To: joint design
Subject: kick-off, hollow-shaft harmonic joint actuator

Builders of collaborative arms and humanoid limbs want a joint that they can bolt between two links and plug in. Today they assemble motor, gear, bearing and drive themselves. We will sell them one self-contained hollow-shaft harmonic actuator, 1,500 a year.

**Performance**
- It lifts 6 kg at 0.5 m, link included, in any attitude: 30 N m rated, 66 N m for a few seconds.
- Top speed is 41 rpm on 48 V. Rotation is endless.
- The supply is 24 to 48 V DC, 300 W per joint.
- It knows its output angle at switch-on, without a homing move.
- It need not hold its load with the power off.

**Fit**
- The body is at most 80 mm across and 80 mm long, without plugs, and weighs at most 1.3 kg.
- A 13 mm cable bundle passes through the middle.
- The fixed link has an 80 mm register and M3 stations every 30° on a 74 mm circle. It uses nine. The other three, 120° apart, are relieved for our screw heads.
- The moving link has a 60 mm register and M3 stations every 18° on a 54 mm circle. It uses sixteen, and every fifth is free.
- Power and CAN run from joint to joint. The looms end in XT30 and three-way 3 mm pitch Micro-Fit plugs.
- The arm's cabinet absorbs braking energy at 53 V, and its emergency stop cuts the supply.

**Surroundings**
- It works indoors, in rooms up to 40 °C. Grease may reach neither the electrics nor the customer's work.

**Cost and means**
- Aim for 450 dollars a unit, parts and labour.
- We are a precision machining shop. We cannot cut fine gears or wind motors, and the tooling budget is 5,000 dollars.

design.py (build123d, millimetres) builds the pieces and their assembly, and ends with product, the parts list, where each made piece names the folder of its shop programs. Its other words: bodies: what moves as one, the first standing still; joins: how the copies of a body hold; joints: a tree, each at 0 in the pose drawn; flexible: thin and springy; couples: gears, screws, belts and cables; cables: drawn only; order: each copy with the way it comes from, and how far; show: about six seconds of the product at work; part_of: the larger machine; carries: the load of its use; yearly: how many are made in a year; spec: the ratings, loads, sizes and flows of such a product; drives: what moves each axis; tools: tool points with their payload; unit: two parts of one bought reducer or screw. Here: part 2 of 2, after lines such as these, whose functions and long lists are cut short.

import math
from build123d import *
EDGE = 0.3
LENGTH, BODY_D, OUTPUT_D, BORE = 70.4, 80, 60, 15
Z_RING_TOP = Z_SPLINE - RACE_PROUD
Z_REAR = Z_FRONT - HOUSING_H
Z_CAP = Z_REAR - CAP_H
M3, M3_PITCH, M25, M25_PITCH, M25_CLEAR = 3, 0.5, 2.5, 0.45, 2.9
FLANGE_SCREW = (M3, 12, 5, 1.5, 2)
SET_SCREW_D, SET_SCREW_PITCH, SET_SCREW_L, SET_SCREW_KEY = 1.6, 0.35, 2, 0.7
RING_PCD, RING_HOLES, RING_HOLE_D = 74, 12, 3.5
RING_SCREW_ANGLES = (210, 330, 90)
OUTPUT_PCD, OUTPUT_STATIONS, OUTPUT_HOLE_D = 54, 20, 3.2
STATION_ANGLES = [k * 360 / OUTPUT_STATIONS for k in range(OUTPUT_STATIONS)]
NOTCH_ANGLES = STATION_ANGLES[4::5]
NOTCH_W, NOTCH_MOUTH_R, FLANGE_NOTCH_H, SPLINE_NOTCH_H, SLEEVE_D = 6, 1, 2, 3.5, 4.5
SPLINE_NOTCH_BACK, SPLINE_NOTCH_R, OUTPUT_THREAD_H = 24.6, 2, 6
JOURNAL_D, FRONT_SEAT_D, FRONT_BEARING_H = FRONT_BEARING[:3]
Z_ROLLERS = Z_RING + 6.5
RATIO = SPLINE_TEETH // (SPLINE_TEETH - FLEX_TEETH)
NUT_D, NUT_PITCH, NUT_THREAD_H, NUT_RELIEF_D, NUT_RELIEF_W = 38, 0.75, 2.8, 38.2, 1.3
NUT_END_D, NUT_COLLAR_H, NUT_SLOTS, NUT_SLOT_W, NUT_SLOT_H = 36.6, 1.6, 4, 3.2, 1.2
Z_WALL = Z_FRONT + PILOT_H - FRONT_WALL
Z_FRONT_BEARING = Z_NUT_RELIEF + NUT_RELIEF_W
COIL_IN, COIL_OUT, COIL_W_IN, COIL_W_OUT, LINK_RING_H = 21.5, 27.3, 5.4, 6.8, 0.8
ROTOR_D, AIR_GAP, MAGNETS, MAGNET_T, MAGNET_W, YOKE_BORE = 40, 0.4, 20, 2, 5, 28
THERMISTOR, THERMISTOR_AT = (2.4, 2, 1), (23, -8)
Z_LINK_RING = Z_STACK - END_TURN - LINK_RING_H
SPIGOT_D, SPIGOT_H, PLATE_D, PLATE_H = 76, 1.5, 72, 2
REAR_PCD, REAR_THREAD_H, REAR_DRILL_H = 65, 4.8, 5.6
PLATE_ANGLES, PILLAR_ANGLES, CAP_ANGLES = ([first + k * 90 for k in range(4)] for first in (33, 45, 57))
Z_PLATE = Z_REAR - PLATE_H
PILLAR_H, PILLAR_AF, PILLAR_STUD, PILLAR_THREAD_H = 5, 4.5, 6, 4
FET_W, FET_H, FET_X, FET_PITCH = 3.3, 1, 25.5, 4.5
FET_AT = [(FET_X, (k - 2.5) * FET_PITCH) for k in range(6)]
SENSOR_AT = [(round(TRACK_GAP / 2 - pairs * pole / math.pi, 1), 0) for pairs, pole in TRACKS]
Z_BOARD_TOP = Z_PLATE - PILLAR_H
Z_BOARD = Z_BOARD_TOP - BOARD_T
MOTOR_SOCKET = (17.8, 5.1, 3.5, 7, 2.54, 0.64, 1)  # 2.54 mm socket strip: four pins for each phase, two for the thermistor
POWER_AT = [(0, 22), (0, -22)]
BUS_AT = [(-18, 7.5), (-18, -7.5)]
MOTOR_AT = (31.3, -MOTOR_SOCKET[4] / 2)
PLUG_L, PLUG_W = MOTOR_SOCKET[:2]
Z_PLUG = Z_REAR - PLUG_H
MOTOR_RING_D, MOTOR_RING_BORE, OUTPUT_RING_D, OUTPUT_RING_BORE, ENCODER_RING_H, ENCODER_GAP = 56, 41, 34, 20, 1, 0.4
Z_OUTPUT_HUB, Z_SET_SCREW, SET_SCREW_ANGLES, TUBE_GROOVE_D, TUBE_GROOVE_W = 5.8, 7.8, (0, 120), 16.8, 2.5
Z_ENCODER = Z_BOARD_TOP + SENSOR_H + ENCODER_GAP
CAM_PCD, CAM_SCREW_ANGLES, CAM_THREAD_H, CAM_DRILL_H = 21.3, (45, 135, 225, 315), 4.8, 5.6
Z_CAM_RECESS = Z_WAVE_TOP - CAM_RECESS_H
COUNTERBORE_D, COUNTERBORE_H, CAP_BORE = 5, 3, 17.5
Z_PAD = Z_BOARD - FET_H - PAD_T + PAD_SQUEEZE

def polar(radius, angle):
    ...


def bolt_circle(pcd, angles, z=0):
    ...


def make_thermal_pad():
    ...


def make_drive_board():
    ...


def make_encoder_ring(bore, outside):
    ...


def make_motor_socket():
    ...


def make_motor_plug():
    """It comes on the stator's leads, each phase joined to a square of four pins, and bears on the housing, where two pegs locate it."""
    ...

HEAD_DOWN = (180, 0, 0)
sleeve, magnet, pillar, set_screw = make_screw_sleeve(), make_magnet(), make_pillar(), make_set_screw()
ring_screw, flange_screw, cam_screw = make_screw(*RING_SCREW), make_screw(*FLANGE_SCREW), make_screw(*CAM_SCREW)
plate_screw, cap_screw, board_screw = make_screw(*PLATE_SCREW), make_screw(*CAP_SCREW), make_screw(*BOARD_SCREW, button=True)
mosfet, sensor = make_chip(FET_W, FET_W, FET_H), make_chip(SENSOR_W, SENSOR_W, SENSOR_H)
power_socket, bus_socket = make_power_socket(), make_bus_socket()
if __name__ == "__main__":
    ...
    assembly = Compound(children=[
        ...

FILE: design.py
        Location((0, 0, Z_ENCODER)) * make_encoder_ring(OUTPUT_RING_BORE, OUTPUT_RING_D),  # Output encoder ring-1
        Location((0, 0, Z_BOARD)) * make_drive_board(),  # Drive board-1
        *[Location((*at, Z_BOARD), HEAD_DOWN) * mosfet for at in FET_AT],  # MOSFET
        Location((*SENSOR_AT[0], Z_BOARD_TOP)) * sensor,  # Motor encoder sensor-1
        Location((*SENSOR_AT[1], Z_BOARD_TOP)) * sensor,  # Output encoder sensor-1
        *[Location((*at, Z_BOARD)) * power_socket for at in POWER_AT],  # Power socket
        *[Location((*at, Z_BOARD), 90) * bus_socket for at in BUS_AT],  # Bus socket
        Location((*MOTOR_AT, Z_BOARD_TOP)) * make_motor_socket(),  # Motor socket-1
        Location((*MOTOR_AT, Z_PLUG)) * make_motor_plug(),  # Motor plug-1
        Location((FET_X, 0, Z_PAD)) * make_thermal_pad(),  # Thermal pad-1
        *[Location(at) * pillar for at in bolt_circle(REAR_PCD, PILLAR_ANGLES, Z_BOARD_TOP)],  # Pillar
        *[Location(at) * ring_screw for at in bolt_circle(RING_PCD, RING_SCREW_ANGLES, Z_RING_TOP)],  # Ring screw
        *[Location(at) * flange_screw for at in bolt_circle(OUTPUT_PCD, NOTCH_ANGLES, LENGTH - FLANGE_NOTCH_H)],  # Flange screw
        *[Location(at, HEAD_DOWN) * plate_screw for at in bolt_circle(REAR_PCD, PLATE_ANGLES, Z_PLATE)],  # Plate screw
        *[Location(at, HEAD_DOWN) * board_screw for at in bolt_circle(REAR_PCD, PILLAR_ANGLES, Z_BOARD)],  # Board screw
        *[Location(at, HEAD_DOWN) * cap_screw for at in bolt_circle(REAR_PCD, CAP_ANGLES, Z_CAP + COUNTERBORE_H)],  # Cap screw
        *[Location(at) * cam_screw for at in bolt_circle(CAM_PCD, CAM_SCREW_ANGLES, Z_CAM_RECESS)],  # Cam screw
        *[Rot(Z=angle) * Location((TUBE_GROOVE_D / 2 + SET_SCREW_L, 0, Z_SET_SCREW), (0, 90, 0)) * set_screw for angle in SET_SCREW_ANGLES],  # Set screw
    ])


# ---- The product

def copies(name, count):
    return [f"{name}-{k + 1}" for k in range(count)]


def bearing(name):
    return [f"{name} bearing inner-1", f"{name} bearing outer-1"]


def from_front(names, travel):
    return {"put": names, "from": [0, 0, 1], "travel": travel}


def from_rear(names, travel):
    return {"put": names, "from": [0, 0, -1], "travel": travel}


def thread(male, d, pitch, start, length):
    return {"male": male, "d": d, "pitch": pitch, "from": list(start), "to": [start[0], start[1], start[2] + length]}


def lead(d, colour, start, heading, y_plug):
    """A wire from the winding, through the window, into the side of the motor plug."""
    end = [MOTOR_AT[0] - PLUG_W / 2, y_plug, Z_PLATE + PLATE_H / 2]
    return {"d": d, "finish": f"{colour} plastic", "through": [["frame", start, heading], ["frame", end, [1, 0, 0]]]}


GEAR_SET = "strain wave reducer set, size 17 hat type, 200/202 teeth, with matched bolt-on wave generator"
OUTPUT_BEARING = "crossed roller bearing for size 17 hat-type gears, 47 x 80 x 17"
MOTOR = "frameless torque motor 60 x 13, 24 slots, 20 poles, 48 V 300 W, 0.096 N m/A, wound stator and sleeved rotor"
RATED_NM, PEAK_NM, PEAK_RPM = 30, 66, 41
PIN_PITCH = MOTOR_SOCKET[4]
SENSORS = ["Motor encoder sensor-1", "Output encoder sensor-1"]
ROTOR = ["Rotor yoke-1", "Rotor sleeve-1", *copies("Rotor magnet", MAGNETS)]

product = {
    "name": "Hollow-shaft harmonic joint actuator",
    "yearly": 1500,
    "pieces": {
        "Housing": {"folder": "housing", "material": "aluminium 6061-T6", "finish": "aluminium",
                    "threads": [thread(False, NUT_D, NUT_PITCH, (0, 0, Z_WALL - Z_REAR), NUT_THREAD_H)]},
        "Rear cap": {"folder": "rear_cap", "material": "aluminium 6061-T6", "finish": "aluminium"},
        "Output flange": {"folder": "output_flange", "material": "aluminium 7075-T6", "finish": "aluminium"},
        "Motor shaft": {"folder": "motor_shaft", "material": "alloy steel 42CrMo4", "finish": "steel"},
        "Seal sleeve": {"folder": "seal_sleeve", "material": "bearing steel 100Cr6", "finish": "steel"},
        "Ring nut": {"folder": "ring_nut", "material": "aluminium 7075-T6", "finish": "aluminium",
                     "threads": [thread(True, NUT_D, NUT_PITCH, (0, 0, NUT_COLLAR_H), NUT_THREAD_H + EDGE)]},
        "Rear plate": {"folder": "rear_plate", "material": "aluminium 6061-T6", "finish": "aluminium"},
        "Magnetic shield": {"folder": "shield", "material": "steel DC01", "finish": "zinc steel"},
        "Motor encoder hub": {"folder": "motor_hub", "material": "free-cutting steel 11SMnPb30", "finish": "blackened steel"},
        "Output encoder hub": {"folder": "output_hub", "material": "free-cutting steel 11SMnPb30", "finish": "blackened steel"},
        "Screw sleeve": {"folder": "screw_sleeve", "material": "aluminium 7075-T6", "finish": "aluminium"},
        "Thermal pad": {"folder": "thermal_pad", "material": "silicone", "finish": "#7fa6c9 plastic"},
        "Drive board": {"folder": "drive_board", "material": "FR4", "finish": "green plastic"},
        "Flexspline": {"bought": GEAR_SET, "material": "alloy steel", "finish": "stainless steel", "grams": 65},
        "Circular spline": {"bought": GEAR_SET, "material": "ductile iron", "finish": "stainless steel", "grams": 53},
        "Flexible bearing": {"bought": GEAR_SET, "material": "bearing steel", "finish": "steel", "grams": 17},
        "Wave generator cam": {"bought": GEAR_SET, "material": "alloy steel", "finish": "steel", "grams": 25},
        "Outer race": {"bought": OUTPUT_BEARING, "material": "bearing steel", "finish": "blackened steel", "grams": 190},
        "Inner race": {"bought": OUTPUT_BEARING, "material": "bearing steel", "finish": "stainless steel", "grams": 127,
                       "threads": [thread(False, M3, M3_PITCH, at, -OUTPUT_THREAD_H) for at in bolt_circle(OUTPUT_PCD, STATION_ANGLES)]},
        "Crossed rollers": {"bought": OUTPUT_BEARING, "material": "bearing steel", "finish": "steel", "grams": 16},
        "Lip seal": {"bought": "rotary lip seal 60 x 68 x 3.5 NBR", "material": "rubber NBR", "finish": "black rubber", "grams": 2},
        "Shaft seal": {"bought": "rotary lip seal 28 x 35 x 4 NBR, springless", "material": "rubber NBR", "finish": "black rubber", "grams": 2},
        "Stator core": {"bought": MOTOR, "material": "silicon steel", "finish": "steel", "grams": 92},
        "Stator winding": {"bought": MOTOR, "material": "copper", "finish": "copper", "grams": 52},
        "Rotor yoke": {"bought": MOTOR, "material": "steel", "finish": "blackened steel", "grams": 42},
        "Rotor magnet": {"bought": MOTOR, "material": "NdFeB", "finish": "nickel", "grams": 1},
        "Rotor sleeve": {"bought": MOTOR, "material": "stainless steel", "finish": "stainless steel", "grams": 1.3},
        "Thermistor": {"bought": "NTC thermistor 10k", "material": "epoxy", "finish": "black plastic", "grams": 0.02},
        "Front bearing inner": {"bought": "BEARING 6805"},
        "Front bearing outer": {"bought": "BEARING 6805"},
        "Rear bearing inner": {"bought": "ball bearing 6705-2RS 25 x 32 x 4", "material": "bearing steel", "finish": "steel", "grams": 3},
        "Rear bearing outer": {"bought": "ball bearing 6705-2RS 25 x 32 x 4", "material": "bearing steel", "finish": "steel", "grams": 4},
        "Tube bearing inner": {"bought": "ball bearing 6703-2RS 17 x 23 x 4", "material": "bearing steel", "finish": "steel", "grams": 1.6},
        "Tube bearing outer": {"bought": "ball bearing 6703-2RS 17 x 23 x 4", "material": "bearing steel", "finish": "steel", "grams": 2.4},
        "Wave washer": {"bought": "wave spring washer 28.5 x 31.7 x 0.3", "material": "spring steel", "finish": "blackened steel", "grams": 0.4, "flexible": True},
        "Brim O-ring": {"bought": "ORING 66x1", "material": "rubber NBR"},
        "Spline O-ring": {"bought": "ORING 47x1", "material": "rubber NBR"},
        "Flange O-ring": {"bought": "ORING 45.5x0.8", "material": "rubber NBR"},
        "Motor encoder ring": {"bought": "nonius magnet ring 41 x 56 x 1, 64 pole pairs", "material": "bonded ferrite", "finish": "#4a3b32 plastic", "grams": 4.8},
        "Output encoder ring": {"bought": "nonius magnet ring 20 x 34 x 1, 32 pole pairs", "material": "bonded ferrite", "finish": "#4a3b32 plastic", "grams": 2.4},
        "Motor encoder sensor": {"bought": "iC-MU128 absolute magnetic encoder chip, 5 V, DFN16", "material": "epoxy", "finish": "black plastic", "grams": 0.1},
        "Output encoder sensor": {"bought": "iC-MU150 absolute magnetic encoder chip, 5 V, DFN16", "material": "epoxy", "finish": "black plastic", "grams": 0.1},
        "MOSFET": {"bought": "MOSFET CSD19537Q3 100 V", "material": "epoxy", "finish": "black plastic", "grams": 0.05},
        "Power socket": {"bought": "XT30UPB-M connector 15 A", "material": "PA6", "finish": "yellow plastic", "grams": 1},
        "Bus socket": {"bought": "Molex Micro-Fit 3.0 connector 43650-0315", "material": "PA6", "finish": "black plastic", "grams": 0.7},
        "Motor socket": {"bought": "low socket strip, 2 x 7 way, 2.54 pitch, 3 A a pin", "material": "PA6", "finish": "black plastic", "grams": 1},
        "Motor plug": {"bought": "side-entry plug with two locating pegs, 2 x 7 way, 2.54 pitch, 3 A a pin", "material": "PA6", "finish": "white plastic", "grams": 1},
        "Pillar": {"bought": "hex pillar M2.5 x 5, male and female, tapped 4 deep", "material": "brass", "finish": "brass", "grams": 0.8,
                   "threads": [thread(False, M25, M25_PITCH, (0, 0, 0), PILLAR_THREAD_H), thread(True, M25, M25_PITCH, (0, 0, PILLAR_H), PILLAR_STUD)]},
        "Ring screw": {"bought": "ISO4762 M3x25", "finish": "blackened steel"},
        "Flange screw": {"bought": "low head socket screw M3x12", "material": "steel", "finish": "stainless steel", "grams": 0.8,
                         "threads": [thread(True, M3, M3_PITCH, (0, 0, 0), -FLANGE_SCREW[1])]},
        "Plate screw": {"bought": "ISO4762 M2.5x6"},
        "Cap screw": {"bought": "ISO4762 M2.5x16"},
        "Board screw": {"bought": "ISO7380 M2.5x5"},
        "Cam screw": {"bought": "ISO4762 M2x8"},
        "Set screw": {"bought": "ISO4026 M1.6x2"},
        "Dowel": {"bought": "ISO2338 2x16"},
        "Stator key": {"bought": "ISO2338 2.5x8"},
        "Cam pin": {"bought": "ISO2338 2x6"},
    },
    "bodies": {
        "frame": ["Housing-1"],
        "output": ["Output flange-1", "Circular spline-1", "Inner race-1", "Output encoder hub-1", "Output encoder ring-1",
                   "Spline O-ring-1", "Flange O-ring-1", "Tube bearing inner-1", *copies("Flange screw", 4), *copies("Screw sleeve", 2), *copies("Set screw", 2)],
        "rotor": ["Motor shaft-1", *ROTOR, "Seal sleeve-1", "Wave generator cam-1", "Flexible bearing-1", "Motor encoder hub-1", "Motor encoder ring-1",
                  "Front bearing inner-1", "Rear bearing inner-1", "Tube bearing outer-1", *copies("Cam screw", 4), *copies("Cam pin", 2)],
    },
    "joins": [
        ["Stator core-1", "Housing-1", "glue"],
        ["Stator key-1", "Housing-1", "glue"],
        ["Thermistor-1", "Stator winding-1", "glue"],
        *[[name, "Housing-1", "glue"] for name in copies("Dowel", 2)],  # retaining compound, in reamed holes
        ["Front bearing outer-1", "Housing-1", "press"],
        ["Shaft seal-1", "Housing-1", "press"],
        ["Lip seal-1", "Outer race-1", "press"],
        ["Magnetic shield-1", "Rear plate-1", "glue"],
        ["Motor plug-1", "Housing-1", "glue"],
        ["Thermal pad-1", "Rear cap-1", "glue"],  # it sticks by its own tack
        *[[name, "Drive board-1", "solder"] for name in
          ["Motor socket-1", *SENSORS, *copies("MOSFET", 6), *copies("Power socket", 2), *copies("Bus socket", 2)]],
        *[[name, "Motor shaft-1", "press"] for name in ("Rotor yoke-1", "Front bearing inner-1", "Rear bearing inner-1", "Tube bearing outer-1")],
        *[[name, "Motor shaft-1", "glue"] for name in ("Motor encoder hub-1", *copies("Cam pin", 2))],
        ["Motor encoder ring-1", "Motor encoder hub-1", "glue"],
        ["Output encoder ring-1", "Output encoder hub-1", "glue"],
    ],
    "joints": [
        {"name": "output", "type": "hinge", "on": "frame", "moves": "output", "at": [0, 0, Z_ROLLERS], "axis": [0, 0, 1]},
        {"name": "rotor", "type": "hinge", "on": "frame", "moves": "rotor", "at": [0, 0, Z_FRONT_BEARING + FRONT_BEARING_H / 2], "axis": [0, 0, 1]},
    ],
    # The flexspline stands still, so the circular spline turns the same way as the motor.
    # The flexible bearing works on the circular spline through the flexspline's teeth, which are bending
    "couples": [{"follows": "rotor", "drive": "output", "ratio": RATIO, "between": ["Flexible bearing-1", "Circular spline-1"], "unit": True}],
    "drives": [{"joint": "output", "by": ["Stator core-1", "Rotor magnet-1"], "rated": RATED_NM, "peak": PEAK_NM, "speed": PEAK_RPM * 6, "brake": False}],
    "tools": [{"on": "Output flange-1", "at": [0, 0, LENGTH], "payload_kg": 6}],
    # Rails: VBUS, 24 to 48 V and 300 W from the host, which holds the fuse, in at Power socket-1 and on to the next joint at Power socket-2;
    #   12 V 0.3 A from the LM5164 for the gate drivers; from that, 5 V 0.3 A by the MAX15062 for the encoders; 3.3 V by the AP2112 for controller and CAN.
    #   Every part on VBUS is rated 100 V or more. The SMCJ51A holds surges to 82 V.
    #   The bridge switches at 50 kHz; twelve ceramic and two polymer capacitors carry its ripple current.
    # Motor: 5 A rated, 6.7 A continuous at most, 9.6 A for the seconds of peak torque; three LM2105 drivers and six 100 V MOSFETs,
    #   through the motor socket (four pins a phase, 12 A continuous) and the red, yellow and blue ETFE leads of 0.5 mm2.
    # Thermistor: the two white leads, through the same plug, to an analogue input. Both encoder sensors sit on the board, on its SPI bus.
    # CAN comes in and goes on at the two bus sockets; an NUP2105L beside them clamps both lines ahead of the transceiver.
    # The short body has no brake, fan or stop button: the host's stop cuts the supply.
    # Braking returns up to 130 W, and 19 J in a stop at rated load. The host's shunt regulator takes it at 53 V, and stays on VBUS behind the stop's contactor.
    #   The controller measures VBUS: from 55 V it returns nothing more, and brakes only with what the winding burns, 45 W at most.
    "cables": [
        *[lead(1.3, colour, [COIL_IN + 1, 2 * k * PIN_PITCH, Z_LINK_RING], [3, 0, -2], 2 * k * PIN_PITCH)
          for k, colour in ((-1, "red"), (0, "yellow"), (1, "blue"))],
        *[lead(0.6, "white", [THERMISTOR_AT[0] + THERMISTOR[0] / 2, THERMISTOR_AT[1] + side, Z_LINK_RING - THERMISTOR[2] / 2], [3, 0, -1], side - 3.5 * PIN_PITCH)
          for side in (-0.5, 0.5)],
    ],
    "order": [
        {"put": ["Housing-1"]},
        from_rear(copies("Dowel", 2), 10),
        from_rear(bearing("Front"), 50),
        from_rear(["Ring nut-1"], 45),
        {"group": "stator", "steps": [{"put": ["Stator core-1", "Stator winding-1"]}, from_rear(["Thermistor-1"], 5)]},
        from_rear(["@stator"], 35),
        from_rear(["Stator key-1"], 12),
        from_rear(["Motor plug-1"], 10),
        {"group": "rotor", "steps": [{"put": ["Motor shaft-1"]}, from_front(copies("Cam pin", 2), 6), from_rear(ROTOR, 25),
                                     from_rear(bearing("Rear"), 12), from_rear(bearing("Tube"), 8)]},
        from_rear(["@rotor"], 60),  # a tube backs the front bearing's inner ring while the shaft is pressed through
        {"group": "rear plate", "steps": [{"put": ["Rear plate-1"]}, from_front(["Magnetic shield-1"], 10), from_front(["Wave washer-1"], 10)]},
        from_rear(["@rear plate"], 20),
        from_rear(copies("Plate screw", 4), 20),
        from_front(["Seal sleeve-1"], 15),
        from_front(["Shaft seal-1"], 15),
        from_front(["Brim O-ring-1"], 30),
        {"group": "reducer", "steps": [{"put": ["Outer race-1", "Inner race-1", "Crossed rollers-1"]}, from_front(["Lip seal-1"], 10),
                                       from_rear(["Brim O-ring-2"], 5), from_rear(["Flexspline-1"], 30),
                                       from_front(["Spline O-ring-1"], 10), from_front(["Circular spline-1"], 12)]},
        from_front(["@reducer"], 30),
        from_front(["Wave generator cam-1", "Flexible bearing-1"], 15),
        from_front(copies("Cam screw", 4), 15),
        from_front(copies("Ring screw", 3), 35),  # these and the flange screws are tightened while the motor turns slowly, so that the mesh centres itself
        from_front(["Flange O-ring-1"], 5),
        from_front(copies("Screw sleeve", 2), 8),
        from_front(["Output flange-1"], 75),
        from_front(copies("Flange screw", 4), 16),
        {"group": "motor encoder", "steps": [{"put": ["Motor encoder hub-1"]}, from_rear(["Motor encoder ring-1"], 5)]},
        from_rear(["@motor encoder"], 22),
        {"group": "output encoder", "steps": [{"put": ["Output encoder hub-1"]}, from_rear(["Output encoder ring-1"], 12)]},
        from_rear(["@output encoder"], 20),
        from_rear(copies("Pillar", 4), 25),
        {"group": "drive", "steps": [{"put": ["Drive board-1"]}, from_rear(copies("MOSFET", 6), 5), from_front(SENSORS, 5),
                                     from_rear(copies("Power socket", 2) + copies("Bus socket", 2), 5), from_front(["Motor socket-1"], 5)]},
        from_rear(["@drive"], 20),
        from_rear(copies("Board screw", 4), 20),
        *[{"put": [name], "from": [*polar(1, angle), 0], "travel": 5} for name, angle in zip(copies("Set screw", 2), SET_SCREW_ANGLES)],
        {"group": "cap", "steps": [{"put": ["Rear cap-1"]}, from_front(["Thermal pad-1"], 15)]},
        from_rear(["@cap"], 22),
        from_rear(copies("Cap screw", 4), 25),
    ],
    "show": [{"move": {"output": 180}, "seconds": 1.5}, {"move": {"output": -90}, "seconds": 2},
             {"move": {"output": 90}, "seconds": 1.5}, {"move": {"output": 0}, "seconds": 1}],
    "carries": [{"on": ["Output flange-1"], "newtons": 60}],
    "part_of": "robot arm",
    "spec": {
        "size": [BODY_D, BODY_D, LENGTH], "grams": 1010, "volts": 48, "watts": 300,
        "mates": [["Output flange-1", f"PCD {OUTPUT_PCD}"], ["Outer race-1", f"PCD {RING_PCD}"]],
        "loads": [{"joint": "output", "newton_metres": PEAK_NM}],
    },
}
